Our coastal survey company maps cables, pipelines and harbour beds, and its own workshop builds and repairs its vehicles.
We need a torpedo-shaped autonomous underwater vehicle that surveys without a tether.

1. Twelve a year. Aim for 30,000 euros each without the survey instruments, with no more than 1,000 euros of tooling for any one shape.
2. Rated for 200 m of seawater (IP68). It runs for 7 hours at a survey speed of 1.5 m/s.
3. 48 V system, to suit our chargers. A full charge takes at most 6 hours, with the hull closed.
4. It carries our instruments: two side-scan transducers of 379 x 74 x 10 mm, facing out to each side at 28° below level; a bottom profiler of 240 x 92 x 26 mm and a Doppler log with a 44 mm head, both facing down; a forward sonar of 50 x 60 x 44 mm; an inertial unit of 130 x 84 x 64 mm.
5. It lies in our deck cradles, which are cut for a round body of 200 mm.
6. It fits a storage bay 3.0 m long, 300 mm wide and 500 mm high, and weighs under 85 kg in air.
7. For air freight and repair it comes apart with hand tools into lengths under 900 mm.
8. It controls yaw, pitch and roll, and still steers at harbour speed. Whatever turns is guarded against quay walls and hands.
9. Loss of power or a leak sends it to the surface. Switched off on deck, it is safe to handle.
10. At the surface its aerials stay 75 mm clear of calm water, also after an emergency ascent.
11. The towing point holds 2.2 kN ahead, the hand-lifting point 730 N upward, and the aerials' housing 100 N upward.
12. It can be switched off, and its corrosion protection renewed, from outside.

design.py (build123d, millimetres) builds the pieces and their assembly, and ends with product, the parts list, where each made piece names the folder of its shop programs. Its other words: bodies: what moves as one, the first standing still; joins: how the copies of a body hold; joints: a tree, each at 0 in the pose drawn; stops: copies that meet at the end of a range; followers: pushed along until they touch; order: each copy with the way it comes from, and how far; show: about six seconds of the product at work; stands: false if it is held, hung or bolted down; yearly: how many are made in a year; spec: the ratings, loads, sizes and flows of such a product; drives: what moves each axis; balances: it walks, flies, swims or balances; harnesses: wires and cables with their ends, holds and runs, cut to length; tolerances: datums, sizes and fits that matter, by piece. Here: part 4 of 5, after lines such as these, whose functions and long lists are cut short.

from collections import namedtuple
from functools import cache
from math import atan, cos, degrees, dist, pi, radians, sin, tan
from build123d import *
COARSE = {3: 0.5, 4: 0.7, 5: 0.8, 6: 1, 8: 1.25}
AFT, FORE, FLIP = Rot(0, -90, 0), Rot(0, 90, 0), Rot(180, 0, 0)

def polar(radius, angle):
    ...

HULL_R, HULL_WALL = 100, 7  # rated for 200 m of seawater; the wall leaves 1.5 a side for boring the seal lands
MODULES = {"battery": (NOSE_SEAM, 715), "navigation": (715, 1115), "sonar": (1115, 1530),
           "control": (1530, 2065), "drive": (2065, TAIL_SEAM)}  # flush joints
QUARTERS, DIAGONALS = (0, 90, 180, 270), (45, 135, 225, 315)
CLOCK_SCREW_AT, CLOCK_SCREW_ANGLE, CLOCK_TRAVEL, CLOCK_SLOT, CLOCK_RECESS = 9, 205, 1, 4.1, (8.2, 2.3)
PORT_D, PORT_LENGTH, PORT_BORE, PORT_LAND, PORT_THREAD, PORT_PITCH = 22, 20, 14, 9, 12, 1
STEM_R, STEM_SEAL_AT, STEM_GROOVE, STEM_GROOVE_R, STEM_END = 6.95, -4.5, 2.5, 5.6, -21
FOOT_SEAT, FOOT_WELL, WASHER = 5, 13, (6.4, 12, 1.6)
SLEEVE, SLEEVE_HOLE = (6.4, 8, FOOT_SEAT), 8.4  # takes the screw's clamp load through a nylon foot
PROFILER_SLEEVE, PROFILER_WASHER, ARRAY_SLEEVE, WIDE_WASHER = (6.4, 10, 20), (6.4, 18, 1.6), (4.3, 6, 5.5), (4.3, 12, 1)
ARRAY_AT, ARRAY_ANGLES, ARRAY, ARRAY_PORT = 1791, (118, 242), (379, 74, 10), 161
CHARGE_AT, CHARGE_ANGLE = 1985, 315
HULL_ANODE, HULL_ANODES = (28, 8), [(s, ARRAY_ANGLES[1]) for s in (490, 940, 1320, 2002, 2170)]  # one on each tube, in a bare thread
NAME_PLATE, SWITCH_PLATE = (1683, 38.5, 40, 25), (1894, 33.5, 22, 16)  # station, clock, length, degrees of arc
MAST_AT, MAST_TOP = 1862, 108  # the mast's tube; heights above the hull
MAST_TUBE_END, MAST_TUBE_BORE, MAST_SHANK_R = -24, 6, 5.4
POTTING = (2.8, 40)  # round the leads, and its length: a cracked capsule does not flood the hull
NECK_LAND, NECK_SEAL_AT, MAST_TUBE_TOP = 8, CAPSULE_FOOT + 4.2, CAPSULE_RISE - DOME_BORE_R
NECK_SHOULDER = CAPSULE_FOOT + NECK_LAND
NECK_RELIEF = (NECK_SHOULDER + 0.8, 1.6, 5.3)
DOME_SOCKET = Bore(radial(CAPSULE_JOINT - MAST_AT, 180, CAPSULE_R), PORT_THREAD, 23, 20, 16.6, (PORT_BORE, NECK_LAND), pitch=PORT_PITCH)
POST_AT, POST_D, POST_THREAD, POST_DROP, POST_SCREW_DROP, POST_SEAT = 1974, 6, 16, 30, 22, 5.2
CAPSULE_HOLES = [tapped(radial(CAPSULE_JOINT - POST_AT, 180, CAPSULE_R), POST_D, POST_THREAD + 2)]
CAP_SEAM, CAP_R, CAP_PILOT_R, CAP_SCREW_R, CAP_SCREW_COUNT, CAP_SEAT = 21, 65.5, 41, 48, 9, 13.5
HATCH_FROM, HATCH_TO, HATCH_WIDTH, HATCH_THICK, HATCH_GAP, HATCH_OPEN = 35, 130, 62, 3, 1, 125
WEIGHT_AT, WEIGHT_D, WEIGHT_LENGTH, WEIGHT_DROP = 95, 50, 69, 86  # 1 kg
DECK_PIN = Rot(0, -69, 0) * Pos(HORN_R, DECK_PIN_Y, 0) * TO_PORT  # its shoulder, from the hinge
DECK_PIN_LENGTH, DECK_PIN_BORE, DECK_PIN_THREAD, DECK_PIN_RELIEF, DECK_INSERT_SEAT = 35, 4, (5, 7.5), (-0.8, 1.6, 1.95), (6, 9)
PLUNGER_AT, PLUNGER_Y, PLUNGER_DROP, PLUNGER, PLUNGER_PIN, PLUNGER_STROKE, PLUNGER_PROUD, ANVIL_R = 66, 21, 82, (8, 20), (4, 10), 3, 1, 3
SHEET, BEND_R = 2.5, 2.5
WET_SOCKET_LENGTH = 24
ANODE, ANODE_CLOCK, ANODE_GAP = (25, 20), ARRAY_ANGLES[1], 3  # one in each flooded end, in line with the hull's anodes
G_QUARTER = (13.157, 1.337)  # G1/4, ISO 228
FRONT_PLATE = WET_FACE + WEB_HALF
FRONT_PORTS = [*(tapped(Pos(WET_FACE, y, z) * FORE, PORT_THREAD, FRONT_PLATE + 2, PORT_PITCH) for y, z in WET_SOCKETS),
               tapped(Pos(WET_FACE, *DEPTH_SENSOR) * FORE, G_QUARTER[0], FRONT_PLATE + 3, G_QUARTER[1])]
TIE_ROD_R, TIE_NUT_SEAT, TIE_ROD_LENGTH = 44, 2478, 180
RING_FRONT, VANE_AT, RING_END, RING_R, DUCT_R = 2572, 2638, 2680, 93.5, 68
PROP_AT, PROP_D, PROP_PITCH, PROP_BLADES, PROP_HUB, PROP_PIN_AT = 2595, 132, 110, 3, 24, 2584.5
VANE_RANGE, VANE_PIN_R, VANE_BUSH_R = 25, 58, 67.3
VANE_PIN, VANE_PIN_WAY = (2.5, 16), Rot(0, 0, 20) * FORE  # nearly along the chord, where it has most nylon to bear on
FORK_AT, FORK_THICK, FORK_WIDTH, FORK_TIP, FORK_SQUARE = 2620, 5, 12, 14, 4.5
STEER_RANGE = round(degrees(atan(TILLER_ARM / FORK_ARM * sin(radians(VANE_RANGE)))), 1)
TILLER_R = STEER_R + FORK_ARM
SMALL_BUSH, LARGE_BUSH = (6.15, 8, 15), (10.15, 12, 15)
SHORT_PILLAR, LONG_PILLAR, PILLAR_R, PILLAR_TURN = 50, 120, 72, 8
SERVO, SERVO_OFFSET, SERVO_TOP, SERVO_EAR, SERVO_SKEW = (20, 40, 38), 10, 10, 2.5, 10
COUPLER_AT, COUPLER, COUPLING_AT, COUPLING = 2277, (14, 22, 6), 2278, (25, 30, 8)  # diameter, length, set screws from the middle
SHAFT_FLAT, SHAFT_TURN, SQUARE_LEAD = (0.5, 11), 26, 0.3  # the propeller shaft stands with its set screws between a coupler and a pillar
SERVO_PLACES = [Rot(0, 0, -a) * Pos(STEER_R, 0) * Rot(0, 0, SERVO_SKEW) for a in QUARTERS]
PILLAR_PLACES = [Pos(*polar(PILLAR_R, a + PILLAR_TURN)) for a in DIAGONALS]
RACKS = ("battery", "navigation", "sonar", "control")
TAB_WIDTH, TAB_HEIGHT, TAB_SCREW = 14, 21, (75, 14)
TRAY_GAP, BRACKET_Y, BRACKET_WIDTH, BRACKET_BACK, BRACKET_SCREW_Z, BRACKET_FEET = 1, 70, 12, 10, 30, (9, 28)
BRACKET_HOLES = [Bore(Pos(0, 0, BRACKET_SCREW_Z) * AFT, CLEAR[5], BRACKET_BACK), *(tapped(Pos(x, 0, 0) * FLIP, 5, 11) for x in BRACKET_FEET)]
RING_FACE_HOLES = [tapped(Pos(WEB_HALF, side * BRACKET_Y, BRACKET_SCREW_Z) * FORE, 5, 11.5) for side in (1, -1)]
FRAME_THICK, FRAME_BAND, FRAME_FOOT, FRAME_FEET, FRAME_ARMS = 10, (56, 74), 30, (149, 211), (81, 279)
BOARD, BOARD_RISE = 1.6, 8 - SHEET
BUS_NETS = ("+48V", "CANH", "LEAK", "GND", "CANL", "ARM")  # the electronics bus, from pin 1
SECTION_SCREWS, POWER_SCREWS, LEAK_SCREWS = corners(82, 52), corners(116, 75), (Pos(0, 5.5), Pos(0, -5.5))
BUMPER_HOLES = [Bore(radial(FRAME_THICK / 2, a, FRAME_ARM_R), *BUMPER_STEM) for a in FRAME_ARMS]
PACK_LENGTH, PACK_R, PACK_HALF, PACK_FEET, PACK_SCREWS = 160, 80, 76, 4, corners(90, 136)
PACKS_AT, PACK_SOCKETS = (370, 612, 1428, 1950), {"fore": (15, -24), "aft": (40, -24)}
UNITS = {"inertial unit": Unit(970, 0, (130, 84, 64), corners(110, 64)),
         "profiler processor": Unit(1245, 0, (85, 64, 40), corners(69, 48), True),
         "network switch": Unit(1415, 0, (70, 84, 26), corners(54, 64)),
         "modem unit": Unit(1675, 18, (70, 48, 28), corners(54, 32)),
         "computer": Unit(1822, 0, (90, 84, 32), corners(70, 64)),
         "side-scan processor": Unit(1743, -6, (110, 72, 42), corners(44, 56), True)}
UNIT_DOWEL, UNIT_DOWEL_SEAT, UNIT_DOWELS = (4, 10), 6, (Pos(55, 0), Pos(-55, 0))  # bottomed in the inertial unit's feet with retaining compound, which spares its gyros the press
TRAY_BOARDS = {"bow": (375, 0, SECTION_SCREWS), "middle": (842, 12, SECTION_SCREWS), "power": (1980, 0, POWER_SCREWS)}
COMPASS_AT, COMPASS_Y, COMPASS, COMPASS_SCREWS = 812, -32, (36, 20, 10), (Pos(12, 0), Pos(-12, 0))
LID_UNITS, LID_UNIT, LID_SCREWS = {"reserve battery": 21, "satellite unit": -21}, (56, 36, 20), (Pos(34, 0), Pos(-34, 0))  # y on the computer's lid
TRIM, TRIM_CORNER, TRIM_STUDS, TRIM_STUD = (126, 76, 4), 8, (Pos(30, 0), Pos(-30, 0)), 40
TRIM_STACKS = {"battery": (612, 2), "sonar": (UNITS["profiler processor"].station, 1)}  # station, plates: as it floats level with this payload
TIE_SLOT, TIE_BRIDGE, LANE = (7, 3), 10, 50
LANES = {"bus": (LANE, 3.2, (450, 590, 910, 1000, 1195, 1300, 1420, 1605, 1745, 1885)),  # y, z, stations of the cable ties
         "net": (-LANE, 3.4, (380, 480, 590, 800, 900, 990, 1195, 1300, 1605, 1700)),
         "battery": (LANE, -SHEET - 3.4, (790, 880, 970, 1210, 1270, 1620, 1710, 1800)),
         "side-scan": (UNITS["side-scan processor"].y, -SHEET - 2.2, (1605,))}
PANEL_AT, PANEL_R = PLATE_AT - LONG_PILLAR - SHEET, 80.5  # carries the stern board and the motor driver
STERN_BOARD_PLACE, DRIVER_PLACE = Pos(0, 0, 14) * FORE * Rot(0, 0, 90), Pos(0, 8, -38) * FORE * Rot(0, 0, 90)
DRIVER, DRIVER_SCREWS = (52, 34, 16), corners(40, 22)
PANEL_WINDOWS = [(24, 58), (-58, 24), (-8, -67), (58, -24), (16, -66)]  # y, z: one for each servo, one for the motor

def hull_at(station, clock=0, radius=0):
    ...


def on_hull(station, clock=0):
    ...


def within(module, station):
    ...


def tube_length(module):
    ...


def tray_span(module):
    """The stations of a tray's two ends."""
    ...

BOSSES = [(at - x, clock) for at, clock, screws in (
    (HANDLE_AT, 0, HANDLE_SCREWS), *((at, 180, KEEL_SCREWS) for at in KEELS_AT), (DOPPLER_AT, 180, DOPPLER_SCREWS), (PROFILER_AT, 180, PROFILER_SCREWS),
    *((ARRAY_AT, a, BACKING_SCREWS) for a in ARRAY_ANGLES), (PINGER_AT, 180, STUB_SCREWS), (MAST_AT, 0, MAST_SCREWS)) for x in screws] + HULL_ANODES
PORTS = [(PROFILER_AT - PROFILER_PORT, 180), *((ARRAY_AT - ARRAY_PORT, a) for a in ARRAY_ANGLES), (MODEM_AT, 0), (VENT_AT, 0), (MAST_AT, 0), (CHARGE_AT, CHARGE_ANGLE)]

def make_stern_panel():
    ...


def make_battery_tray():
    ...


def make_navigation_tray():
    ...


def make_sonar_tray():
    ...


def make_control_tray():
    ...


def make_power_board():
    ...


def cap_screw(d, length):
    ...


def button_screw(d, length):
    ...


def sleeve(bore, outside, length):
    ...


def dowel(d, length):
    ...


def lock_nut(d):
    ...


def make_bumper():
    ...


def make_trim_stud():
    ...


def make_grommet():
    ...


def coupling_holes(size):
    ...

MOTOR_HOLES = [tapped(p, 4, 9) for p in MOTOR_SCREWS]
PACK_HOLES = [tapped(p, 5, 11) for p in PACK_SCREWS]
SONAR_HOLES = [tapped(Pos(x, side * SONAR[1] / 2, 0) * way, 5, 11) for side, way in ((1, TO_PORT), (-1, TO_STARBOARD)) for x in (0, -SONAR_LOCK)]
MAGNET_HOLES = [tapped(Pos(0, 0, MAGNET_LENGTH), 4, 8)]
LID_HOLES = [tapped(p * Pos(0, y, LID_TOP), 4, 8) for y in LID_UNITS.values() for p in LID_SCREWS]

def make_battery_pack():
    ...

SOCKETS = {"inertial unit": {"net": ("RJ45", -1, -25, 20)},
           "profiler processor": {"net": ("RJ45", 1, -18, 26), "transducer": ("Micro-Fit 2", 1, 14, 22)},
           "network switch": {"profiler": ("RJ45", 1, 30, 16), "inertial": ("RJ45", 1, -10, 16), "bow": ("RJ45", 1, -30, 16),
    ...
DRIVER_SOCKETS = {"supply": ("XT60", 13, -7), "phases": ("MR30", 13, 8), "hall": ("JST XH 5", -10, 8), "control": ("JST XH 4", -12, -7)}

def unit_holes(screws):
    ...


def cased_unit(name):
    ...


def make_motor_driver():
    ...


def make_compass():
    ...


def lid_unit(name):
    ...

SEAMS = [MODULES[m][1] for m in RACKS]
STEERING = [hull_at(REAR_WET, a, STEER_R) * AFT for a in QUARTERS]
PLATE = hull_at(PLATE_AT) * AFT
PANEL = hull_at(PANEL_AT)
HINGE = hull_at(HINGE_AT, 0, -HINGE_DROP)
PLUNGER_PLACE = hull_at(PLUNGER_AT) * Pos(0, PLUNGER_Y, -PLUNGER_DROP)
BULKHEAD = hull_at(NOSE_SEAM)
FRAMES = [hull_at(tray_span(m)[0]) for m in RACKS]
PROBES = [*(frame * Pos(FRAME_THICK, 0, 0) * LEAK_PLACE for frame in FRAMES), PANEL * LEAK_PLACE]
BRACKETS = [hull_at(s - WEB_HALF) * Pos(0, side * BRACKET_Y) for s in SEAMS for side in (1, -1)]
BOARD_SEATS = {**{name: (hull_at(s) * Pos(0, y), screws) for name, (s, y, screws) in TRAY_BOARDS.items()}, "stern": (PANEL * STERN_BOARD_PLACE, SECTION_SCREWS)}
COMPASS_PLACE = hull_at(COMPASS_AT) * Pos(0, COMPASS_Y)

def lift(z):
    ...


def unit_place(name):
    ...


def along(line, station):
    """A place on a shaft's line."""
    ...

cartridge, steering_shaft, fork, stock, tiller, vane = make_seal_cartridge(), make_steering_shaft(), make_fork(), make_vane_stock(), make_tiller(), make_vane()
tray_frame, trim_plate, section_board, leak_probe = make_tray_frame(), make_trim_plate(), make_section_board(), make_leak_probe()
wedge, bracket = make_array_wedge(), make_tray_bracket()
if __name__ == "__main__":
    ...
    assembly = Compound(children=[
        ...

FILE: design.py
        *[along(line, FORK_AT + FORK_THICK) * Rot(0, 0, 30) * lock_nut(4) for line in STEERING],  # Fork nut
        *[hull_at(VANE_AT, a, VANE_BUSH_R) * sleeve(*SMALL_BUSH) for a in QUARTERS],  # Small bush
        *[hull_at(VANE_AT, a, TILLER_R) * stock for a in QUARTERS],  # Vane stock
        *[hull_at(VANE_AT, a, TILLER_R) * FORE * tiller for a in QUARTERS],  # Tiller
        *[hull_at(VANE_AT, a, VANE_PIN_R) * vane for a in QUARTERS],  # Vane
        *[hull_at(VANE_AT, a, VANE_PIN_R) * VANE_PIN_WAY * lift(-VANE_PIN[1] / 2) * dowel(*VANE_PIN) for a in QUARTERS],  # Vane pin
        PANEL * make_stern_panel(),  # Stern panel-1
        *[PLATE * p * lift(-LONG_PILLAR - SHEET) * FLIP * button_screw(5, 12) for p in PILLAR_PLACES],  # Panel screw
        *[PANEL * Pos(0, y, z) * FORE * make_grommet() for y, z in PANEL_WINDOWS],  # Grommet
        PANEL * DRIVER_PLACE * make_motor_driver(),  # Motor driver-1

        hull_at(tray_span("battery")[1]) * make_battery_tray(),  # Battery tray-1
        hull_at(tray_span("navigation")[1]) * make_navigation_tray(),  # Navigation tray-1
        hull_at(tray_span("sonar")[1]) * make_sonar_tray(),  # Sonar tray-1
        hull_at(tray_span("control")[1]) * make_control_tray(),  # Control tray-1
        *[place * tray_frame for place in FRAMES],  # Tray frame
        *[place * hole.at * make_bumper() for place in FRAMES for hole in BUMPER_HOLES],  # Frame bumper
        *[place * bracket for place in BRACKETS],  # Tray bracket
        *[place * hole.at * lift(SHEET) * button_screw(5, 12) for place in BRACKETS for hole in BRACKET_HOLES[1:]],  # Bracket screw
        *[hull_at(s) * hole.at * lift(BRACKET_BACK) * cap_screw(5, 20) for s in SEAMS for hole in RING_FACE_HOLES],  # Tray screw
        *[place * Pos(-SHEET, side * TAB_SCREW[0], TAB_SCREW[1]) * AFT * button_screw(4, 12) for place in FRAMES for side in (1, -1)],  # Frame screw
        *[hull_at(s, 0, -SHEET) * p * make_trim_stud() for s, _ in TRIM_STACKS.values() for p in TRIM_STUDS],  # Trim stud
        *[hull_at(s, 0, k * TRIM[2]) * trim_plate for s, count in TRIM_STACKS.values() for k in range(count)],  # Trim plate
        *[hull_at(s, 0, count * TRIM[2]) * p * sleeve(*WASHER) for s, count in TRIM_STACKS.values() for p in TRIM_STUDS],  # Trim washer
        *[hull_at(s, 0, count * TRIM[2] + WASHER[2]) * p * lock_nut(6) for s, count in TRIM_STACKS.values() for p in TRIM_STUDS],  # Trim nut
        *[hull_at(s, 0, -SHEET) * make_battery_pack() for s in PACKS_AT],  # Battery pack
        *[hull_at(s) * p * button_screw(5, 12) for s in PACKS_AT for p in PACK_SCREWS],  # Pack screw
        unit_place("inertial unit") * cased_unit("inertial unit"),  # Inertial unit-1
        *[unit_place("inertial unit") * p * lift(UNIT_DOWEL_SEAT - UNIT_DOWEL[1]) * dowel(*UNIT_DOWEL) for p in UNIT_DOWELS],  # Unit dowel
        unit_place("profiler processor") * cased_unit("profiler processor"),  # Profiler processor-1
        unit_place("network switch") * cased_unit("network switch"),  # Network switch-1
        unit_place("modem unit") * cased_unit("modem unit"),  # Modem unit-1
        unit_place("computer") * cased_unit("computer"),  # Computer-1
        unit_place("side-scan processor") * cased_unit("side-scan processor"),  # Side-scan processor-1

        *[unit_place(name) * p * lift(-SHEET) * FLIP * button_screw(4, 8) for name, unit in UNITS.items() for p in unit.screws],  # Unit screw
        *[PANEL * DRIVER_PLACE * p * lift(-SHEET) * FLIP * button_screw(4, 8) for p in DRIVER_SCREWS],  # Unit screw
        COMPASS_PLACE * make_compass(),  # Compass-1
        *[COMPASS_PLACE * p * lift(-SHEET) * FLIP * button_screw(4, 8) for p in COMPASS_SCREWS],  # Unit screw
        unit_place("reserve battery") * lid_unit("reserve battery"),  # Reserve battery-1
        unit_place("satellite unit") * lid_unit("satellite unit"),  # Satellite unit-1
        *[unit_place(name) * p * lift(SHEET) * button_screw(4, 8) for name in LID_UNITS for p in LID_SCREWS],  # Unit screw
        *[BOARD_SEATS[name][0] * lift(BOARD_RISE) * section_board for name in ("bow", "middle", "stern")],  # Section board
        BOARD_SEATS["power"][0] * lift(BOARD_RISE) * make_power_board(),  # Power board-1
        *[seat * p * lift(-SHEET) * sleeve(3, 4.2, 8) for seat, screws in BOARD_SEATS.values() for p in screws],  # Standoff
        *[seat * p * lift(BOARD_RISE + BOARD) * button_screw(3, 6) for seat, screws in BOARD_SEATS.values() for p in screws],  # Board screw
        *[place * leak_probe for place in PROBES],  # Leak probe
        *[place * p * lift(BOARD) * button_screw(3, 10) for place in PROBES for p in LEAK_SCREWS],  # Probe screw
        *[PROBES[-1] * p * lift(-SHEET) * FLIP * lock_nut(3) for p in LEAK_SCREWS],  # Probe nut
    ])


# ================================================================ pieces, joins and order
AHEAD, ASTERN, ABOVE, BELOW, PORT, STARBOARD = [0, -1, 0], [0, 1, 0], [0, 0, 1], [0, 0, -1], [1, 0, 0], [-1, 0, 0]


def go(way, distance):
    return [distance * v for v in way]


def copies(name, first, last=None):
    return [f"{name}-{k}" for k in range(first, (last or first) + 1)]


def nth(name, k, each):
    """The k-th set of so many copies."""
    return copies(name, each * (k - 1) + 1, each * k)


def point(place):
    return [round(v, 3) for v in place.position]


def heading(place, axis=(0, 0, 1)):
    return [round(v, 5) for v in (place * Pos(*axis)).position - place.position]


def female(holes):
    return [{"male": False, "d": h.d, "pitch": h.pitch, "from": point(h.at), "to": point(h.at * lift(-h.thread))} for h in holes]


def thread(d, pitch, start, end, male=True):
    return [{"male": male, "d": d, "pitch": pitch, "from": [0, 0, start], "to": [0, 0, end]}]


def bought(name, finish, material, grams, **more):
    return {"bought": name, "finish": finish, "material": material, "grams": grams, **more}


def stainless(name, finish="stainless steel"):
    return {"bought": name, "finish": finish, "material": STAINLESS}


ALLOY, SHEET_ALLOY, STAINLESS, ACETAL = "aluminium 6061-T6", "aluminium 5052-H32", "stainless steel 316", "acetal (POM)"
YELLOW, BLACK, DARK, WHITE, ANODISED = "#f7d20a paint", "#1e1e20 paint", "#232326 plastic", "white paint", "aluminium"
MADE = {(ALLOY, YELLOW): ["Battery tube", "Navigation tube", "Sonar tube", "Control tube", "Drive tube", "Hull boss", "Hull port", "Doppler seat"],
        (ALLOY, ANODISED): ["Joint ring", "Front bulkhead", "Rear bulkhead", "Array backing", "Hook block", "Anode lug", "Front lug", "Shaft housing", "Seal cartridge", "Drive plate", "Motor mount", "Tray bracket"],
        (ALLOY, WHITE): ["Handle"],
        (SHEET_ALLOY, ANODISED): ["Battery tray", "Navigation tray", "Sonar tray", "Control tray", "Stern panel", "Sonar arm"],
        (STAINLESS, BLACK): ["Keel", "Aft keel", "Hook"],
        (STAINLESS, "stainless steel"): ["Vent plug", "Name plate", "Switch plate", "Mast tube", "Capsule post", "Drop weight", "Deck pin", "Trim plate", "Propeller shaft", "Steering shaft", "Vane stock", "Tiller"],
        ("phosphor bronze", "bronze"): ["Fork"],
        ("stainless steel 430", "stainless steel"): ["Armature"],
        ("PA12", YELLOW): ["Nose fairing", "Tail cone", "Mast", "Pinger fairing", "Array wedge"],
        ("PA12", DARK): ["Stern frame", "Nozzle", "Hatch", "Doppler guard", "Vane"],
        ("PA12", "white plastic"): ["Propeller", "Modem base", "Beacon sled"],
        (ACETAL, DARK): ["Nose cap"],
        (ACETAL, "white plastic"): ["Profiler spacer", "Tray frame"],
        ("acrylic", "clear"): ["Capsule", "Capsule dome"],
        ("FR4", "green plastic"): ["Power board", "Section board", "Leak probe", "Beacon board"]}
PIECES = {name: {"folder": name.lower().replace(" ", "_"), "material": material, "finish": finish} for (material, finish), names in MADE.items() for name in names}
STEM_THREAD = thread(PORT_THREAD, PORT_PITCH, -PORT_LAND - 1.5, STEM_END)
PIECES["Vent plug"]["threads"] = STEM_THREAD
PIECES["Hull port"]["threads"] = thread(PORT_THREAD, PORT_PITCH, -PORT_LAND, -PORT_LENGTH, False)
PIECES["Mast tube"]["threads"] = thread(PORT_THREAD, PORT_PITCH, NECK_SHOULDER + NECK_RELIEF[1], MAST_TUBE_TOP)
PIECES["Capsule post"]["threads"] = thread(POST_D, COARSE[POST_D], 0, POST_THREAD)
PIECES["Capsule dome"]["threads"], PIECES["Capsule"]["threads"] = female([DOME_SOCKET]), female(CAPSULE_HOLES)
PIECES["Deck pin"]["threads"] = thread(DECK_PIN_THREAD[0], COARSE[5], -DECK_PIN_RELIEF[1], -DECK_PIN_THREAD[1])
# Screws in metal go in with thread locker, and those in the wet with isolating paste under their heads; neither is listed
# The clocking screws alone sit on bare seats and in bare threads, with zinc-filled grease: they bond each ring to the anodes of its tubes
PIECES |= {
    "Clocking screw": stainless("ISO7380 M4x10"), "Backing screw": stainless("ISO10642 M6x16"), "Array screw": stainless("ISO7380 M4x12", "blackened steel"),
    "Handle screw": stainless("ISO4762 M6x16"), "Fitting screw": stainless("ISO4762 M6x16"), "Keel screw": stainless("ISO4762 M6x30"),
    "Hook pin": stainless("ISO2338 8x40"), "Block screw": stainless("ISO4762 M6x60"), "Tie rod": stainless(f"ROD M6x{TIE_ROD_LENGTH}"),
    "Mount screw": stainless("ISO4762 M5x65"), "Bracket screw": stainless("ISO7380 M5x12"), "Mast clip": stainless("DIN6799 9"),
    "Block dowel": stainless("ISO2338 4x12"), "Unit dowel": stainless("ISO2338 4x10"), "Doppler dowel": stainless("ISO2338 2x6"),
    "Tie washer": stainless("ISO7089 M6"), "Tie nut": stainless("ISO7040 M6"), "Trim washer": stainless("ISO7089 M6"), "Trim nut": stainless("ISO7040 M6"),
    "Nose screw": stainless("ISO4762 M4x16"), "Housing screw": stainless("ISO4762 M4x12"), "Nozzle screw": stainless("ISO4762 M3x25"),
    "Cartridge screw": stainless("ISO4762 M3x10"), "Servo screw": stainless("ISO4762 M3x6"), "Sonar screw": stainless("ISO7380 M5x12"),
    "Panel screw": stainless("ISO7380 M5x12"), "Tray screw": stainless("ISO4762 M5x20"), "Pack screw": stainless("ISO7380 M5x12"),
    "Unit screw": stainless("ISO7380 M4x8"), "Magnet screw": stainless("ISO7380 M4x10"), "Board screw": stainless("ISO7380 M3x6"),
    "Beacon screw": stainless("TAPPING 2.9x9.5"), "Mast set screw": stainless("ISO4026 M5x8"), "Coupling set screw": stainless("ISO4026 M4x8"),
    "Coupler set screw": stainless("ISO4026 M3x4"), "Fork nut": stainless("ISO10511 M4"), "Propeller nut": stainless("ISO7040 M8"),
    "Propeller washer": stainless("ISO7089 M8"), "Fitting washer": stainless("ISO7089 M6"), "Frame screw": stainless("ISO7380 M4x12"),
    "Probe screw": stainless("ISO7380 M3x10"), "Probe nut": stainless("ISO10511 M3"), "Armature screw": stainless("ISO7380 M4x6"),
    "Post screw": stainless("ISO7380 M3x10"), "Motor screw": stainless("ISO4762 M4x10"), "Lug screw": stainless("ISO4762 M4x40"), "Front lug screw": stainless("ISO4762 M4x60"), "Mount dowel": stainless("ISO2338 6x12"),
    "Hinge pin": bought("centre-grooved pin ISO 8742 4 x 20", "stainless steel", STAINLESS, 2),
    "Drive pin": bought("centre-grooved pin ISO 8742 3 x 22", "stainless steel", STAINLESS, 1.2),
    "Vane pin": bought("coiled spring pin ISO 8750 2.5 x 16", "stainless steel", "stainless spring steel 301", 0.5),
    "Anode": bought("zinc anode 25 x 20 with M6 stud", "zinc steel", "zinc", 70, threads=thread(6, COARSE[6], 0, -9)),
    "Hull anode": bought("zinc button anode 28 x 8 with M6 stud", "zinc steel", "zinc", 30, threads=thread(6, COARSE[6], 0, -9)),
    "Relief valve": bought("press-in cartridge relief valve 8 x 14 with a barbed body, opens outward at 0.35 bar, holds 40 bar from outside", "stainless steel", STAINLESS, 4),
    "Tie spring": bought("stack of eight disc springs DIN 2093 A 12.5", "stainless steel", "stainless spring steel 301", 4),
    "Armature pad": bought("EPDM sponge washer 7.5 x 16 x 3", "black rubber", "foam", 0.1),
    "Plunger body": bought(PLUNGER_NAME := "spring plunger 8 x 20, A4 body and spring, acetal pin, 8 to 15 N", "stainless steel", STAINLESS, 4),
    "Plunger pin": bought(PLUNGER_NAME, "white plastic", ACETAL, 0.3),
    "Frame bumper": bought("push-in rubber bumper 8 x 3, stem 4", "black rubber", "rubber NBR", 0.2),
    "Deck pin insert": {"bought": "INSERT M5x8"}, "Mast insert": {"bought": "INSERT M5x8"},
    "Nose insert": {"bought": "INSERT M4x8"}, "Nozzle insert": {"bought": "INSERT M3x6"}, "Standoff": {"bought": "STANDOFF M3x8"},
    "Shaft clip": {"bought": "DIN6799 8"}, "Steering clip": {"bought": "DIN6799 5"},
    "Shaft bearing outer": {"bought": "BEARING 6000"}, "Shaft bearing inner": {"bought": "BEARING 6000"},
    "Steering bearing outer": {"bought": "BEARING 696"}, "Steering bearing inner": {"bought": "BEARING 696"},
    **{name + " O-ring": {"bought": "ORING " + size, "material": "rubber NBR"}
       for name, size in (("Hull", "183x3.53"), ("Port", "11x1.8"), ("Housing", "32.5x2"), ("Cartridge", "17.5x1.5"), ("Fitting", "15x1.5"))},
    "Housing circlip": bought("circlip DIN 472 26 x 1.2", "blackened steel", "spring steel", 2, flexible=True),
    "Cartridge circlip": bought("circlip DIN 472 15 x 1", "blackened steel", "spring steel", 0.5, flexible=True),
    "Shaft outer circlip": bought("circlip DIN 472 22 x 1", "stainless steel", "stainless spring steel 301", 1.1, flexible=True),
    "Steering outer circlip": bought("circlip DIN 472 16 x 1", "stainless steel", "stainless spring steel 301", 0.6, flexible=True),
    "Shaft bearing spacer": bought("bearing spacer ring 23.5 x 26 x 1.5", "stainless steel", "stainless steel 304", 1.1),
    "Steering bearing spacer": bought("bearing spacer ring 12.5 x 15 x 1.5", "stainless steel", "stainless steel 304", 0.6),
    "Shaft seal": bought("PTFE-faced rotary lip seal 10 x 22 x 6, 30 bar", "black rubber", "rubber FKM", 4),
    "Steering seal": bought("PTFE-faced rotary lip seal 6 x 16 x 5, 30 bar", "black rubber", "rubber FKM", 2),
    "Shaft backing ring": bought("backing ring 10.2 x 22 x 2", "dark grey plastic", "phenolic laminate", 0.8),
    "Steering backing ring": bought("backing ring 6.2 x 16 x 2", "dark grey plastic", "phenolic laminate", 0.5),
    "Stern bush": bought("composite plain bush 10 x 12 x 15, water-lubricated", "dark grey plastic", "phenolic laminate", 0.7),
    "Small bush": bought("composite plain bush 6 x 8 x 15, water-lubricated", "dark grey plastic", "phenolic laminate", 0.4),
    "Trim stud": stainless(f"STUD M6x{TRIM_STUD}"),
    **{name + " sleeve": bought("compression limiter {} x {} x {}".format(*size), "stainless steel", STAINLESS, grams)
       for name, size, grams in (("Screw", SLEEVE, 1), ("Profiler", PROFILER_SLEEVE, 7.4), ("Array", ARRAY_SLEEVE, 0.6))},
    **{name + " washer": bought(f"wide washer ISO 7093 {size}", finish, STAINLESS, grams)
       for name, size, finish, grams in (("Profiler", 6, "blackened steel", 2.8), ("Array", 4, "blackened steel", 0.8), ("Armature", 4, "stainless steel", 0.8))},
    "Mast potting": bought("polyurethane potting resin", "black rubber", "TPU", 2),
    "Grommet": bought("cable grommet for a 16 mm hole, bore 12", "black rubber", "rubber EPDM", 1),
    "Locking cord": bought("acetal locking cord 3 mm, 560 long, with a hot-formed pull tab", "white plastic", ACETAL, 6),
    **{name + " pillar": bought(f"hexagon spacer M5 x {length}, male-female", ANODISED, ALLOY, round(0.15 * length),
                                threads=thread(5, 0.8, 0, -10) + thread(5, 0.8, length, length - 12, False))
       for name, length in (("Short", SHORT_PILLAR), ("Long", LONG_PILLAR))},  # the long ones lead the driver's heat to the drive plate
    "Motor coupling": bought("jaw coupling 25 x 30, bores 8 and 10, 5 N m", "aluminium", ALLOY, 32, threads=female(coupling_holes(COUPLING))),
    "Servo coupler": bought("backlash-free jaw coupling 14 x 22, bores 6, 2 N m", "aluminium", ALLOY, 7, threads=female(coupling_holes(COUPLER))),
    "Motor stator": bought(MOTOR := "brushless motor 48 V 500 W, 3000 rpm, with Hall sensors", BLACK, ALLOY, 1050, threads=female(MOTOR_HOLES)),
    "Motor rotor": bought(MOTOR, "steel", "steel C45", 450),
    "Servo case": bought(SERVO_NAME := "servo 12 V 2 N m, steel gears 250:1, 6 mm D shaft, absolute output sensor", "#8c2050 paint", ALLOY, 72),
    "Servo output": bought(SERVO_NAME, "steel", "steel C45", 10),
    "Motor driver": bought("brushless motor driver 60 V 20 A, serial control", "#28508c paint", ALLOY, 70, threads=female(unit_holes(DRIVER_SCREWS))),
    # A pack's board reports charge, current and temperature, stops the charge when hot, and joins its cells to the bus through an ideal diode
    "Battery pack": bought("lithium-ion pack 13S3P 48 V 10.5 Ah for parallel use, potted in a hard case, with protection board, LIN data line, thermistor and 5 A fuse",
                           "#2a5caa plastic", "ABS V0", 3000, threads=female(PACK_HOLES)),
    "Reserve battery": bought("lithium primary battery 7.2 V 2.6 Ah, with protection and thermistor", "#2a5caa plastic", "ABS V0", 70),
    "Satellite unit": bought("GNSS receiver and Iridium tracker module with one aerial port, an open-drain strobe output and a standby supply input, 5 to 15 V 1 W", "grey paint", ALLOY, 60),
    **{name.capitalize(): bought(what, finish, ALLOY, grams, threads=female(unit_holes(UNITS[name].screws) + (LID_HOLES if name == "computer" else [])))
       for name, what, finish, grams in (("inertial unit", "fibre-optic inertial navigation unit, PoE 48 V 12 W", "#30343a paint", 1600),
                                         ("profiler processor", "sub-bottom sonar processor, PoE 48 V 12 W", "grey paint", 420),
                                         ("network switch", "five-port PoE Ethernet hub 48 V 3 W", "grey paint", 220),
                                         ("modem unit", "acoustic modem electronics 12 V 3 W", "grey paint", 160),
                                         ("computer", "fanless computer with flash store, WLAN, CAN and LIN, 48 V 12 W", "#30343a paint", 450),
                                         ("side-scan processor", "side-scan sonar processor, PoE 48 V 15 W", "grey paint", 620))},
    "Compass": bought("compass module 3.3 V, I2C", "black plastic", "ABS", 15, threads=female(unit_holes(COMPASS_SCREWS))),
    "Magnetic switch": bought("latching reed switch 100 V 0.5 A, with leads", "black plastic", "ABS", 4),
    "Forward sonar": bought("forward-looking sonar, PoE 48 V 6 W, 300 m", "black plastic", "TPU", 300, threads=female(SONAR_HOLES)),
    "Holding magnet": bought("subsea holding electromagnet 12 V 2 W 55 N, sealed all over in epoxy, pole faces too, with an A4 thread insert", "steel", "stainless steel 430", 65, threads=female(MAGNET_HOLES)),
    "Wet socket": bought("subsea bulkhead socket, 8 pins, with leads", "stainless steel", STAINLESS, 55, threads=thread(PORT_THREAD, PORT_PITCH, 0, -FRONT_PLATE)),
    "Depth sensor": bought("pressure sensor 30 bar, 3.3 V, I2C, G1/4", "stainless steel", STAINLESS, 45, threads=thread(*G_QUARTER, 0, -FRONT_PLATE)),
    "Doppler log": bought("Doppler velocity log, four beams, 12 V 3 W", "black plastic", "TPU", 120),
    "Profiler": bought("sub-bottom sonar transducer, potted ceramic", "#2b2d2c plastic", "TPU", 1900),
    "Side-scan array": bought("side-scan transducer 455/900 kHz, potted ceramic", "#55595b plastic", "TPU", 850),
    "Modem head": bought("acoustic modem transducer, rubber-covered ceramic", "#26322a plastic", "TPU", 260, threads=STEM_THREAD),
    "Charge socket": bought("subsea charge socket 60 V 15 A, with pilot pin, leads and cap", "stainless steel", STAINLESS, 40, threads=STEM_THREAD),
    "Pinger": bought("locator pinger 37.5 kHz, self-contained", "black plastic", "PVC", 25),
}

VANES = ("upper rudder", "starboard elevator", "lower rudder", "port elevator")
BODIES = {"hull": ["Battery tube-1"], "hatch": ["Hatch-1", "Armature-1", "Armature pad-1", "Armature washer-1", "Armature screw-1"],
          "plunger": ["Plunger pin-1"], "deck pin": ["Deck pin-1"], "drop weight": ["Drop weight-1"],
          "propeller": ["Motor rotor-1", "Motor coupling-1", "Propeller shaft-1", "Drive pin-1", "Propeller-1", "Propeller washer-1", "Propeller nut-1",
                        *(c for name in ("Coupling set screw", "Shaft bearing inner", "Shaft clip") for c in copies(name, 1, 2))]}
PIN_OUT = 360 * round((DECK_PIN_LENGTH + 15) / COARSE[5])  # the thread lets go after ten turns, and the rest is a pull
JOINTS = [{"name": "propeller", "type": "hinge", "on": "hull", "moves": "propeller", "at": point(hull_at(PROP_AT)), "axis": AHEAD},
          {"name": "deck pin", "type": "screw", "on": "hull", "moves": "deck pin", "at": point(HINGE * DECK_PIN), "axis": PORT, "pitch": COARSE[5],
           "range": [0, PIN_OUT], "comes_out": True},
          {"name": "hatch", "type": "hinge", "on": "hull", "moves": "hatch", "at": point(HINGE), "axis": PORT, "range": [0, HATCH_OPEN],
           "after": {"deck pin": PIN_OUT}, "holds_by": ["Holding magnet-1", "Armature-1"]},
          {"name": "plunger", "type": "slide", "on": "hull", "moves": "plunger", "at": point(PLUNGER_PLACE), "axis": BELOW, "range": [0, PLUNGER_STROKE]},
          {"name": "drop", "type": "slide", "on": "hull", "moves": "drop weight", "at": point(hull_at(WEIGHT_AT, 0, -WEIGHT_DROP)), "axis": BELOW,
           "range": [0, WEIGHT_LENGTH + 20], "after": {"deck pin": PIN_OUT, "hatch": HATCH_OPEN}, "comes_out": True, "holds_by": "load"}]  # it lies on the shut hatch, and falls with it
FOLLOWERS = [{"joint": "plunger", "between": ["Plunger pin-1", "Hatch-1"], "toward": 1}]
DRIVES = [{"joint": "propeller", "by": ["Motor stator-1", "Motor rotor-1"], "rated": 1.6, "peak": 3.2, "speed": 15000, "brake": False}]
JOINS = [*([f"{name}-{k}", f"{m.capitalize()} tube-1", "weld"] for name, where in (("Hull boss", BOSSES), ("Hull port", PORTS))  # TIG welds fill the 3 mm bevels and are dressed flush
           for k, (s, _) in enumerate(where, 1) for m in MODULES if within(m, s)),
         ["Doppler seat-1", "Navigation tube-1", "weld"],
         *([c, "Control tube-1", "glue"] for c in ("Name plate-1", "Switch plate-1", "Magnetic switch-1")),
         # Capsule, beacon and mast tube are sealed for life, and changed as one by the tube's clip and the mast's three small screws
         *([c, "Capsule-1", "glue"] for c in ("Capsule dome-1", "Beacon sled-1")), ["Beacon sled-1", "Capsule dome-1", "glue"], ["Mast potting-1", "Mast tube-1", "glue"],
         # The inserts are melted in, and the studs and standoffs are clinched
         *([c, "Nose fairing-1", "press"] for c in copies("Nose insert", 1, CAP_SCREW_COUNT)), *([c, "Nozzle-1", "press"] for c in copies("Nozzle insert", 1, 4)),
         *([c, "Mast-1", "press"] for c in copies("Mast insert", 1, 2)), *([c, "Stern panel-1", "snap"] for c in copies("Grommet", 1, len(PANEL_WINDOWS))),
         *([c, f"{m.capitalize()} tray-1", "press"] for k, m in enumerate(TRIM_STACKS, 1) for c in nth("Trim stud", k, 2)),
         *([c, host, "press"] for k, host in enumerate(("Battery tray-1", "Navigation tray-1", "Control tray-1", "Stern panel-1"), 1) for c in nth("Standoff", k, 4)),
         *([c, "Stern frame-1", "glue"] for c in ("Stern bush-1", *copies("Small bush", 1, 4))), *([c, "Nozzle-1", "glue"] for c in copies("Small bush", 5, 8)),
         ["Hinge pin-1", "Hook-1", "press"], ["Drive pin-1", "Propeller shaft-1", "press"], *([c, "Shaft housing-1", "press"] for c in copies("Shaft seal", 1, 2)),
         ["Relief valve-1", "Vent plug-1", "press"], ["Mast clip-1", "Mast tube-1", "snap"], ["Deck pin insert-1", "Nose fairing-1", "press"],
         ["Doppler dowel-1", "Doppler seat-1", "press"], *([c, "Inertial unit-1", "glue"] for c in copies("Unit dowel", 1, 2)),
         *([c, "Hook block-1", "press"] for c in copies("Block dowel", 1, 2)), *([c, host, "press"] for c in copies("Hook pin", 1, 2) for host in ("Hook block-1", "Hook-1")),
         *([c, "Motor mount-1", "press"] for c in copies("Mount dowel", 1, 2)), ["Plunger body-1", "Nose fairing-1", "glue"],
         *([c, f"Tray frame-{k}", "press"] for k in range(1, 5) for c in nth("Frame bumper", k, 2)),
         *([c, "Propeller shaft-1", "snap"] for c in copies("Shaft clip", 1, 2))]
for k, (name, clock, line) in enumerate(zip(VANES, QUARTERS, STEERING), 1):
    BODIES[name + " shaft"] = [*(f"{piece}-{k}" for piece in ("Servo output", "Servo coupler", "Steering shaft", "Fork", "Fork nut")),
                               *(c for piece in ("Coupler set screw", "Steering bearing inner", "Steering clip") for c in nth(piece, k, 2))]
    BODIES[name] = [f"{piece}-{k}" for piece in ("Vane", "Vane stock", "Tiller", "Vane pin")]
    pivot = hull_at(VANE_AT, clock, TILLER_R)
    JOINTS += [{"name": name, "type": "hinge", "on": "hull", "moves": name + " shaft", "at": point(line), "axis": ASTERN, "range": [-STEER_RANGE, STEER_RANGE]},
               {"name": name + " vane", "type": "hinge", "on": "hull", "moves": name, "at": point(pivot), "axis": heading(pivot), "range": [-VANE_RANGE, VANE_RANGE]}]
    FOLLOWERS.append({"joint": name + " vane", "between": [f"Tiller-{k}", f"Fork-{k}"], "pushed": True})
    DRIVES.append({"joint": name, "by": [f"Servo case-{k}", f"Servo output-{k}"], "rated": 2, "peak": 3, "speed": 80, "brake": False})
    JOINS += [*([c, f"Seal cartridge-{k}", "press"] for c in nth("Steering seal", k, 2)), [f"Tiller-{k}", f"Vane stock-{k}", "press"],
              *([f"Vane pin-{k}", f"{piece}-{k}", "press"] for piece in ("Vane stock", "Vane")), *([c, f"Steering shaft-{k}", "snap"] for c in nth("Steering clip", k, 2))]


def put(what, way=None, travel=30, **more):
    return {"put": [what] if isinstance(what, str) else what, **({"from": way, "travel": travel} if way else {}), **more}


def group(name, *steps):
    return {"group": name, "steps": list(steps)}


def outward(clock):
    return heading(hull_at(0, clock))


def shaft_line(name, k, clock, shaft, housing, coupling, grub_screw, circlip_copy, o_ring_copy):
    """A shaft with its bearings, built into its sealed housing. A thin fitting sleeve covers the wet end while the seals go on."""
    clips, rings = nth(name + " clip", k, 2), list(zip(nth(name + " bearing outer", k, 2), nth(name + " bearing inner", k, 2)))
    return group(f"{name.lower()} line {k}", put(shaft), put(clips[1], outward(clock + 180), 20), put(list(rings[1]), AHEAD, 60), put(list(rings[0]), AHEAD, 60),
                 put(clips[0], outward(clock + 180), 20), put(housing, ASTERN, 360), put(f"{name} bearing spacer-{k}", AHEAD, 50), put(circlip_copy, AHEAD, 50),
                 *(put(c, ASTERN, 320) for pair in zip(nth(name + " seal", k, 2), nth(name + " backing ring", k, 2)) for c in pair), put(f"{name} outer circlip-{k}", ASTERN, 320),
                 put(o_ring_copy, AHEAD, 60), put(coupling, AHEAD), put(grub_screw, outward(clock), 15))


def welded(module):
    """A tube, and its bosses and ports from outside."""
    inserts = [(f"{name}-{k}", clock) for name, where in (("Hull boss", BOSSES), ("Hull port", PORTS)) for k, (s, clock) in enumerate(where, 1) if within(module, s)]
    return [put(f"{module.capitalize()} tube-1"), *(put([c for c, a in inserts if a == clock], outward(clock)) for clock in sorted({a for _, a in inserts}))]


def rack(module):
    """A tray with all that it carries, on its joint ring."""
    k, steps = RACKS.index(module) + 1, [put(f"{module.capitalize()} tray-1")]
    stack = list(TRIM_STACKS).index(module) + 1 if module in TRIM_STACKS else 0
    if stack:
        steps.append(put(nth("Trim stud", stack, 2), BELOW, 60))
    for n, ((s, _, _), board) in enumerate(zip(TRAY_BOARDS.values(), ("Section board-1", "Section board-2", "Power board-1")), 1):
        if within(module, s):
            steps += [put(nth("Standoff", n, 4), BELOW), put(board, ABOVE), put(nth("Board screw", n, 4), ABOVE)]
    steps += [put(nth("Tray bracket", k, 2), ABOVE), put(nth("Bracket screw", k, 4), BELOW), put(f"Tray frame-{k}", AHEAD), put(nth("Frame screw", k, 2), ASTERN),
              *(put(c, outward(a)) for c, a in zip(nth("Frame bumper", k, 2), FRAME_ARMS)), put(f"Leak probe-{k}", AHEAD), put(nth("Probe screw", k, 2), AHEAD)]
    for n, (name, unit) in enumerate(UNITS.items(), 1):
        if within(module, unit.station):
            what = "@inertial unit" if name == "inertial unit" else f"{name.capitalize()}-1"
            steps += [put(what, BELOW if unit.below else ABOVE), put(nth("Unit screw", n, 4), ABOVE if unit.below else BELOW)]
    steps += {"navigation": [put("Compass-1", ABOVE), put(copies("Unit screw", 29, 30), BELOW)],
              "control": [put(["Reserve battery-1", "Satellite unit-1"], ABOVE), put(copies("Unit screw", 31, 34), ABOVE)]}.get(module, [])
    for n, s in enumerate(PACKS_AT, 1):
        if within(module, s):
            steps += [put(f"Battery pack-{n}", BELOW, 100), put(nth("Pack screw", n, 4), ABOVE)]
    if stack:
        plates = [m for m, (_, count) in TRIM_STACKS.items() for _ in range(count)]
        steps += [*(put(f"Trim plate-{n}", ABOVE, 60) for n, m in enumerate(plates, 1) if m == module),
                  put(nth("Trim washer", stack, 2), ABOVE, 50), put(nth("Trim nut", stack, 2), ABOVE, 50)]
    return group(module + " rack", *steps, put(f"@ring {k}", ASTERN, 60), put(nth("Tray screw", k, 2), path=[go(AHEAD, 50), go(ABOVE, 90)]))


def foot(k, way, travel):
    """What holds a nylon fitting to the hull."""
    return [put(nth(name, k, 2), way, travel) for name in ("Screw sleeve", "Fitting washer", "Fitting screw")]


def lock(k):
    """Pushed home against ridge or collar, the two half grooves are in line for the cord; the screw comes last."""
    return [put(f"Locking cord-{k}", in_place="threaded"), put(f"Clocking screw-{k}", outward(CLOCK_SCREW_ANGLE))]


# O-rings are stretched over their lands, and circlips are sprung in with pliers
ORDER = [
    group("drive shell", *welded("drive")),
    group("battery shell", *welded("battery"), put("Handle-1", ABOVE), put(copies("Handle screw", 1, 4), ABOVE, 60)),
    group("navigation shell", *welded("navigation"), put("Doppler seat-1", BELOW)),
    group("Doppler head", put("Doppler log-1"), put("Housing O-ring-1", ABOVE)),
    group("navigation hull", put("@navigation shell"), put("Doppler dowel-1", BELOW), put("@Doppler head", BELOW), put("Doppler guard-1", BELOW), *foot(1, BELOW, 30)),
    group("profiler", put("Profiler-1"), put("Profiler spacer-1", ABOVE, 40), put("Port O-ring-1", ABOVE)),
    group("sonar shell", *welded("sonar"), put("@profiler", BELOW, 40), *(put(copies(name, 1, 2), BELOW, 60) for name in ("Profiler sleeve", "Profiler washer")),
          put(copies("Keel screw", 5, 6), BELOW, 60)),
    *(group(f"array {k}", put(f"Side-scan array-{k}"), put(f"Port O-ring-{k + 1}", outward(a + 180))) for k, a in enumerate(ARRAY_ANGLES, 1)),
    group("modem head", put("Modem head-1"), put("Port O-ring-4", BELOW)),
    group("vent", put("Vent plug-1"), put("Relief valve-1", ABOVE), put("Port O-ring-5", BELOW)),
    group("charge socket", put("Charge socket-1"), put("Port O-ring-7", outward(CHARGE_ANGLE + 180))),
    group("beacon", put("Beacon sled-1"), put("Beacon board-1", ABOVE), put(copies("Beacon screw", 1, 2), ABOVE)),
    group("capsule", put("Mast tube-1"), put("Port O-ring-8", ABOVE), put("Port O-ring-6", BELOW), put("Capsule dome-1", ABOVE), put("@beacon", ASTERN),
          put("Mast potting-1", in_place="poured"), put("Capsule-1", ASTERN, 100), put("Capsule post-1", BELOW)),
    group("control shell", *welded("control"), put("Name plate-1", outward(NAME_PLATE[1])), put("Switch plate-1", outward(SWITCH_PLATE[1])),
          put("Magnetic switch-1", path=[go(outward(SWITCH_PLATE[1]), -20), go(ASTERN, 200)]),
          *(step for k, a in enumerate(ARRAY_ANGLES, 1) for step in (put(nth("Array wedge", k, 2), outward(a)), put(f"Array backing-{k}", outward(a)), put(nth("Backing screw", k, 2), outward(a)),
                                                                     put(f"@array {k}", outward(a), 40), *(put(nth("Array " + name, k, 4), outward(a)) for name in ("sleeve", "washer", "screw")))),
          put("Pinger-1", BELOW), put("Pinger fairing-1", BELOW), *foot(2, BELOW, 40),
          put("Modem base-1", ABOVE), put("@modem head", ABOVE), put("@vent", ABOVE), put("@charge socket", outward(CHARGE_ANGLE)),
          put("Mast-1", ABOVE), put(copies("Mast insert", 1, 2), STARBOARD), *foot(3, ABOVE, 130),
          put("@capsule", ABOVE, 130), put("Mast clip-1", ASTERN, 220), put(copies("Mast set screw", 1, 2), STARBOARD), put("Post screw-1", PORT)),
    shaft_line("Shaft", 1, -SHAFT_TURN, "Propeller shaft-1", "Shaft housing-1", "Motor coupling-1", "Coupling set screw-2", "Housing circlip-1", "Housing O-ring-2"),
    *(shaft_line("Steering", k, a, f"Steering shaft-{k}", f"Seal cartridge-{k}", f"Servo coupler-{k}", f"Coupler set screw-{2 * k}", f"Cartridge circlip-{k}", f"Cartridge O-ring-{k}")
      for k, a in enumerate(QUARTERS, 1)),
    group("motors", put("Drive plate-1"), put(["Motor stator-1", "Motor rotor-1"], AHEAD, 40), put(copies("Motor screw", 1, 4), ASTERN)),
    group("stern panel", put("Stern panel-1"), put(copies("Grommet", 1, len(PANEL_WINDOWS)), AHEAD), put(nth("Standoff", 4, 4), ASTERN), put("Section board-3", AHEAD), put(nth("Board screw", 4, 4), AHEAD),
          put("Motor driver-1", AHEAD), put(copies("Unit screw", 25, 28), ASTERN), put("Leak probe-5", AHEAD), put(nth("Probe screw", 5, 2), AHEAD),
          put(copies("Probe nut", 1, 2), ASTERN)),
    group("stern frame", put("Stern frame-1"), put(["Stern bush-1", *copies("Small bush", 1, 4)], ASTERN, 80)),
    *(group(f"stock {k}", put(f"Vane stock-{k}"), put(f"Tiller-{k}", AHEAD)) for k in range(1, 5)),
    group("nozzle", put("Nozzle-1"), put(copies("Nozzle insert", 1, 4), AHEAD),
          *(step for k, a in enumerate(QUARTERS, 1) for step in (put(f"Small bush-{k + 4}", outward(a)), put(f"@stock {k}", outward(a), 55), put(f"Vane-{k}", path=[go(outward(a), -24), go(ASTERN, 70)]),
                                                                 put(f"Vane pin-{k}", heading(hull_at(VANE_AT, a) * VANE_PIN_WAY))))),
    *(group(f"ring {k}", put(f"Joint ring-{k}"), put(nth("Hull O-ring", 2 * k, 2), AHEAD), put(nth("Hull O-ring", 2 * k + 1, 2), ASTERN)) for k in range(1, len(RACKS) + 1)),
    group("inertial unit", put("Inertial unit-1"), put(copies("Unit dowel", 1, 2), BELOW)),
    *(rack(m) for m in RACKS),
    *(group(f"fitting {k}", put(c), put(f"Fitting O-ring-{k}", ASTERN)) for k, c in enumerate(("Wet socket-1", "Wet socket-2", "Depth sensor-1"), 1)),
    group("front bulkhead", put("Front bulkhead-1"), put(nth("Hull O-ring", 1, 2), ASTERN), *(put(f"@fitting {k}", AHEAD, 50) for k in (1, 2, 3)), put("Front lug-1", AHEAD), put(copies("Front lug screw", 1, 2), AHEAD, 70)),
    group("nose", put("Nose fairing-1"), put(copies("Nose insert", 1, CAP_SCREW_COUNT), AHEAD), put("Deck pin insert-1", PORT), put("Holding magnet-1", BELOW, 50),
          put("Magnet screw-1", path=[go(ABOVE, 40), go(AHEAD, 60)]), put(["Plunger body-1", "Plunger pin-1"], BELOW, 40)),
    group("hatch", put("Hatch-1"), put("Armature pad-1", ABOVE), put("Armature-1", ABOVE), put("Armature washer-1", BELOW), put("Armature screw-1", BELOW)),
    group("hook block", put("Hook block-1"), put(copies("Block dowel", 1, 2), ASTERN), put("Hook-1", BELOW, 70), put(copies("Hook pin", 1, 2), STARBOARD, 50)),
    group("motor mount", put("Motor mount-1"), put("Mount dowel-1", AHEAD), put("Mount dowel-2", ASTERN)),

    put("Rear bulkhead-1"), put(nth("Hull O-ring", 10, 2), AHEAD), put(copies("Short pillar", 1, 4), AHEAD, 50),
    put("@shaft line 1", ASTERN, 80), put(copies("Housing screw", 1, 4), ASTERN),
    *(put(f"@steering line {k}", ASTERN, 80) for k in range(1, 5)), put(copies("Cartridge screw", 1, 8), ASTERN),
    put("@motor mount", AHEAD, 60), put("@motors", AHEAD, 40), put(copies("Mount screw", 1, 4), AHEAD, 180),
    *(put([f"Servo case-{k}", f"Servo output-{k}"], AHEAD, 40) for k in range(1, 5)), put(copies("Servo screw", 1, 16), AHEAD), put(copies("Long pillar", 1, 4), AHEAD),
    put("Coupling set screw-1", outward(-SHAFT_TURN), 100),
    *(put(f"Coupler set screw-{2 * k - 1}", outward(a)) for k, a in enumerate(QUARTERS, 1)),
    put("@stern panel", AHEAD), put(copies("Panel screw", 1, 4), AHEAD),
    put("Anode lug-1", ASTERN), put(copies("Lug screw", 1, 2), ASTERN, 50), put(copies("Tie rod", 1, 4), ASTERN), put("Tail cone-1", ASTERN, 330), put("@stern frame", ASTERN, 180),
    *(put(copies(name, 1, 4), ASTERN, 170) for name in ("Tie washer", "Tie spring", "Tie nut")),
    put(copies("Fork", 1, 4), ASTERN), put(copies("Fork nut", 1, 4), ASTERN), put("Drive pin-1", path=[go(outward(-SHAFT_TURN), 25), go(ASTERN, 70)]),
    put("Propeller-1", ASTERN, 70), put("Propeller washer-1", ASTERN, 40), put("Propeller nut-1", ASTERN, 40),
    put("@nozzle", ASTERN), *(put(f"Nozzle screw-{k}", path=[go(AHEAD, 80), go(outward(a), 30)]) for k, a in enumerate(DIAGONALS, 1)),
    put("@drive shell", AHEAD, 260), *lock(10),
    *(step for k, m, shell in ((4, "control", "shell"), (3, "sonar", "shell"), (2, "navigation", "hull"), (1, "battery", "shell"))
      for step in (put(f"@{m} rack", AHEAD, 60), *lock(2 * k + 1), put(f"@{m} {shell}", AHEAD, tube_length(m)), *lock(2 * k))),
    put("@front bulkhead", AHEAD, 60), *lock(1),
    put("@hook block", AHEAD), put(copies("Block screw", 1, 4), AHEAD, 70),
    put(copies("Sonar arm", 1, 2), AHEAD), put(copies("Sonar screw", 1, 4), AHEAD), put("Forward sonar-1", AHEAD, 60),
    put(copies("Sonar screw", 5, 6), PORT), put(copies("Sonar screw", 7, 8), STARBOARD),
    put("@nose", AHEAD, 200), *lock(11), put("Nose cap-1", AHEAD), put(copies("Nose screw", 1, CAP_SCREW_COUNT), AHEAD, 40),
    put("Drop weight-1", BELOW, 100), put("@hatch", BELOW, 30, turn={"at": point(HINGE), "axis": PORT, "angle": 90}), put("Hinge pin-1", STARBOARD), put("Deck pin-1", PORT, 60),
    put(["Keel-1", "Aft keel-1"], BELOW), put(copies("Keel screw", 1, 4), BELOW, 60), put([*copies("Hull anode", 1, len(HULL_ANODES)), *copies("Anode", 1, 2)], outward(ANODE_CLOCK), 40),
]

# ================================================================ wiring
# Rails
#   BAT      48 V (54.6 full) from four packs in parallel, 42 Ah; 14 A at full power. Their 5 A fuses add up to 15 A on the last AWG14 link and 20 A on the AWG12 feed.
#            A pack is live only while its PACKS line reaches the power board. Charged at 12 A through J3, F3 (15 A) and K3, which only the charger can close
#   MOTOR    48 V, 11 A, through F1 (15 A) and relay K2, after a precharge, to the motor driver
#   +48V     electronics bus, 2.9 A at its peak, through F2 (4 A), relay K1 and a soft start to the section boards, the computer and the PoE switch
#   +12V     5 A, and +3V3, 0.1 A, from each section board's own converters
#   RESERVE  7.2 V, 0.4 A, from the reserve battery to the beacon and the satellite unit. The beacon draws nothing until that unit pulls its WAKE line low:
#            when the computer asks for it at the surface, or falls silent on a mission; then the unit also sends the position by itself
# Propeller motor and Hall sensors: motor driver, "Motor"; the driver is told by the stern board, "Driver control". No axis has a brake.
# Servos: stern board J3 to J6, "Servo 1" to "Servo 4". Ballast magnet: bow board J9, "Magnet, dry" and "Magnet, wet".
# Depth sensor: bow board J7. Compass: middle board J7. Doppler log: middle board J10. Leak probes: J8 of each section board, and spliced into "Sonar bus" and "Control bus".
# Forward sonar, inertial unit and sonar processors: network switch, powered over their Ethernet cables. WLAN aerial, modem, satellite unit and pack data: computer.
# Stop: the magnetic switch on the power board's J8 drops K1 and with it K2, the servos and the ballast.
# A wet leak probe latches the leak line low, which drops K2 and the ballast and leaves the computer and the links alive.
LOOP_AT, LOOP_R = 36, 23
BOW_SEAM, MIDDLE_SEAM, CONTROL_SEAM, DRIVE_SEAM = SEAMS


def spot(station, y, z):
    return point(hull_at(station) * Pos(0, y, z))


def end_at(place, by, **more):
    """The wires leave along the place's z; its y is the row of pins."""
    return {"by": by, "at": point(place), "out": heading(place), "row": heading(place, (0, 1, 0)), **more}


def header(board, ref, **more):
    return {"board": board, "ref": ref, **more}


def socket(unit, name, **more):
    plug, end, y, z = SOCKETS[unit][name]
    length = (LID_UNIT if unit in LID_UNITS else UNITS[unit].size)[0]
    place = unit_place(unit) * Pos(end * length / 2, y, z) * (FORE if end > 0 else AFT)
    return end_at(place, plug, on=f"{unit.capitalize()}-1", keyed="labels", **more)


def pack_socket(k, end, **more):
    place = hull_at(PACKS_AT[k - 1], 0, -SHEET) * Pos(0, *PACK_SOCKETS[end]) * (FORE if end == "fore" else AFT) * lift(PACK_LENGTH / 2)
    return end_at(place, "MR60", on=f"Battery pack-{k}", keyed="labels", **more)


def driver_socket(name):
    plug, x, y = DRIVER_SOCKETS[name]
    return end_at(PANEL * DRIVER_PLACE * Pos(x, -y, DRIVER[2]) * Rot(0, 0, -90), plug, on="Motor driver-1", keyed="labels")


def lead(copy, place, **more):
    return end_at(place, "lead", on=copy, **more)


def stem_lead(copy, station, clock):
    return lead(copy, on_hull(station, clock) * lift(STEM_END) * FLIP)


def parting(by, station, y, z, way, mates, **more):
    """Half of an inline pair, where two modules part."""
    return end_at(hull_at(station) * Pos(0, y, z) * way, by, mates=mates, **more)


def service_loop(seam, y, z, clock):
    """One turn in a joint ring's skirt, standing toward the clock angle: two modules part by a hand's width before a plug is pulled."""
    plane = hull_at(seam + LOOP_AT) * Pos(0, y, z) * Rot(clock, 0, 0)
    return [point(plane * Pos(LOOP_R * sin(k * pi / 2), 2 * (k - 2), LOOP_R * (1 - cos(k * pi / 2)))) for k in range(5)]


def wires(first, second, *cores):
    """Pin to pin; each core is (net, wire, amps)."""
    return [[net, f"{first}.{k}", f"{second}.{k}", wire, amps] for k, (net, wire, amps) in enumerate(cores, 1)]


def cable(kind, d, first, second, *cores):
    return {"kind": kind, "d": d, "from": first, "to": second, "cores": [[net, str(k), str(k), colour, amps] for k, (net, colour, amps) in enumerate(cores, 1)]}


def ethernet(first, second, jacket="patch"):
    return {"kind": f"Cat6 slim screened {jacket} cable", "d": 3.8, "from": first, "to": second, "amps": 0.35}


def sonar_pair(first, second):
    return cable("2x0.14 screened twisted-pair cable", 2.6, first, second, ("PING+", "white", 0.3), ("PING-", "brown", 0.3))


HOLDS = {f"{lane} {s}": {"tie": f"{m.capitalize()} tray-1", "at": spot(s, y, z), "along": ASTERN}
        for lane, (y, z, stations) in LANES.items() for s in stations for m in RACKS if within(m, s)}
HOLDS |= {f"pillar {k}": {"tie": f"Long pillar-{(1 - k) % 4 + 1}", "at": point(PLATE * Pos(*polar(PILLAR_R, DIAGONALS[0] + PILLAR_TURN - 5 - a), -0.65 * LONG_PILLAR)), "along": AHEAD}
         for k, a in enumerate(QUARTERS, 1)}
HOLDS |= {"Stern leak": {"by": "tape", "on": "Stern panel-1", "at": spot(PANEL_AT - 1.2, -36, -28), "along": ABOVE},
          **{f"{name} leak": {"by": "tape", "on": f"{m.capitalize()} tray-1", "at": spot(tray_span(m)[0] + 16, 36, 1.2), "along": STARBOARD} for name, m in zip(("Bow", "Middle"), RACKS)},
          "fork": {"at": spot(PANEL_AT - 10, *PANEL_WINDOWS[4]), "along": AHEAD},
          "top": {"at": spot(MAST_AT, 0, HULL_R + MAST_TUBE_TOP + 2), "along": BELOW},
          "foot": {"by": "Mast potting-1", "at": spot(MAST_AT, 0, HULL_R + POTTING[1] / 2), "along": BELOW},
          "roof": {"at": spot(MAST_AT, 0, HULL_R + MAST_TUBE_END - 4), "along": BELOW}}


def harness(name, after, ends, runs, singles=(), cables=(), cover=None):
    """Between two ties that follow each other the bundle lies straight, with a millimetre to spare."""
    holds = {stop: HOLDS[stop] for run in runs for stop in run if isinstance(stop, str) and stop in HOLDS}
    runs = [[item for a, b in zip(run, [*run[1:], None])
             for item in ((a, round(dist(holds[a]["at"], holds[b]["at"])) + 1) if a in list(holds) and b in list(holds) else (a,))] for run in runs]
    return {"name": name, "after": after, "ends": ends, "holds": holds, "runs": [{"via": run, "cover": cover} if cover else run for run in runs],
            "wires": list(singles), "cables": list(cables)}


def heavy(net, amps):
    return ("GND", "AWG14 black silicone", amps), (net, "AWG14 red silicone", amps)


def pack_link(amps):
    return wires("aft", "fore", *heavy("BAT", amps), ("PACKS", "AWG18 white silicone", 0.01))


def splice(station):
    return {"by": "splice", "at": spot(station, LANE, 4), "along": ASTERN, "row": PORT}


def tapped_bus(first, second):
    """The bus, with a leak probe spliced into its ground and its leak line."""
    pins = {net: f"splice.{k}" for k, (net, _, _) in enumerate(LEAK, 1)}
    return [[net, a, b, *size] for net, start, end, *size in wires(first, second, *BUS)
            for a, b in (((start, pins[net]), (pins[net], end)) if net in pins else ((start, end),))] + wires("probe", "splice", *LEAK)


def probe_way(module):
    """From a probe's plug, up through the frame to the port side of the tray."""
    fore = tray_span(module)[0]
    return spot(fore - 28, -28, -40), spot(fore - 16, 20, 14), spot(fore + 4, 48, 10)


def array_wiring(k, side, y, way):
    """An array's plug lies in the tube's mouth, and is parted before the tube is drawn off."""
    plug = ("Micro-Fit 2", CONTROL_SEAM + 22, 34 * y, -52)
    return (harness(f"{side} array", "@control shell", {"array": stem_lead(f"Side-scan array-{k}", ARRAY_AT - ARRAY_PORT, ARRAY_ANGLES[k - 1]), "plug": parting(*plug, way, f"{side} array link.plug")},
                    [["array", 130, spot(1615, 57 * y, -31), spot(1583, 70 * y, -40), "plug"]], cables=[sonar_pair("array", "plug")]),
            harness(f"{side} array link", "@control rack", {"unit": socket("side-scan processor", side.lower()), "plug": parting(*plug, way * FLIP, f"{side} array.plug", after="@control shell")},
                    [["unit", 160, spot(1630, 20 * y, -48), spot(1583, 5 * y, -46), "plug"]], cables=[sonar_pair("plug", "unit")]))


def serial(amps):
    return ("GND", "AWG24 black", amps), ("+12V", "AWG24 red", amps), ("TX>RX", "AWG24 yellow", 0.01), ("RX>TX", "AWG24 green", 0.01)


BOW, MIDDLE, STERN, POWER = *copies("Section board", 1, 3), "Power board-1"
BUS = list(zip(BUS_NETS, ("AWG20 red silicone", "AWG24 yellow", "AWG24 blue", "AWG20 black silicone", "AWG24 green", "AWG24 orange"), (1.5, 0.05, 0.01, 1.5, 0.05, 0.03)))
I2C = ("GND", "AWG26 black", 0.01), ("+3V3", "AWG26 red", 0.01), ("SDA", "AWG26 white", 0.01), ("SCL", "AWG26 green", 0.01)
LEAK = ("GND", "AWG26 black", 0.01), ("LEAK", "AWG26 blue", 0.01)
RESERVE = ("GND", "AWG26 black", 0.2), ("RESERVE", "AWG26 red", 0.2)
DRY_ENDS = [BULKHEAD * hole.at * lift(-FRONT_PLATE) * FLIP for hole in FRONT_PORTS]
# The wet plugs are moulded subsea plugs of the size of an M12
WET_ENDS = [end_at(BULKHEAD * hole.at * lift(WET_SOCKET_LENGTH), "M12 8", on=f"Wet socket-{k}", keyed="coding") for k, hole in enumerate(FRONT_PORTS[:2], 1)]
BUS_PARTINGS = {m: ("Micro-Fit 2x3", MODULES[m][1] - 55, LANE + 2, 9) for m in RACKS[:3]}
# An M8 pair carries two of the cable's four pairs: 100 Mbit/s, with the power on the data pairs
NET_PARTINGS = {m: ("M8 4", MODULES[m][1] - 55, -LANE - 2, 9) for m in RACKS[:2]}
BOW_PARTING, BATTERY_PARTING = ("M8 4", 312, -LANE + 4, 9), ("MR60", 1050, 40, -16)
SERVO_WAYS = [(165, (2098, -5, 22)), (135, (2098, -40, 8)), (155, (2094, -16, -38)), (130, (2098, 36, -18))]  # free length, and the crest of each lead's loop

HARNESSES = [
    # Drive module
    *(harness(f"Servo {k}", "@stern panel", {"servo": lead(f"Servo case-{k}", PLATE * place * Pos(0, 22, SERVO_TOP - SERVO[2]) * FLIP), "board": header(STERN, f"J{k + 2}", keyed="labels")},
              [["servo", 75, f"pillar {k}", length, spot(PANEL_AT + 10, *window), spot(PANEL_AT - 10, *window), spot(*crest), "board"]],
              wires("servo", "board", ("GND", "AWG22 brown", 1.2), ("+12V", "AWG22 red", 1.2), (f"PWM{k}", "AWG22 orange", 0.01)), cover="twisted")
      for k, (place, window, (length, crest)) in enumerate(zip(SERVO_PLACES, PANEL_WINDOWS, SERVO_WAYS), 1)),
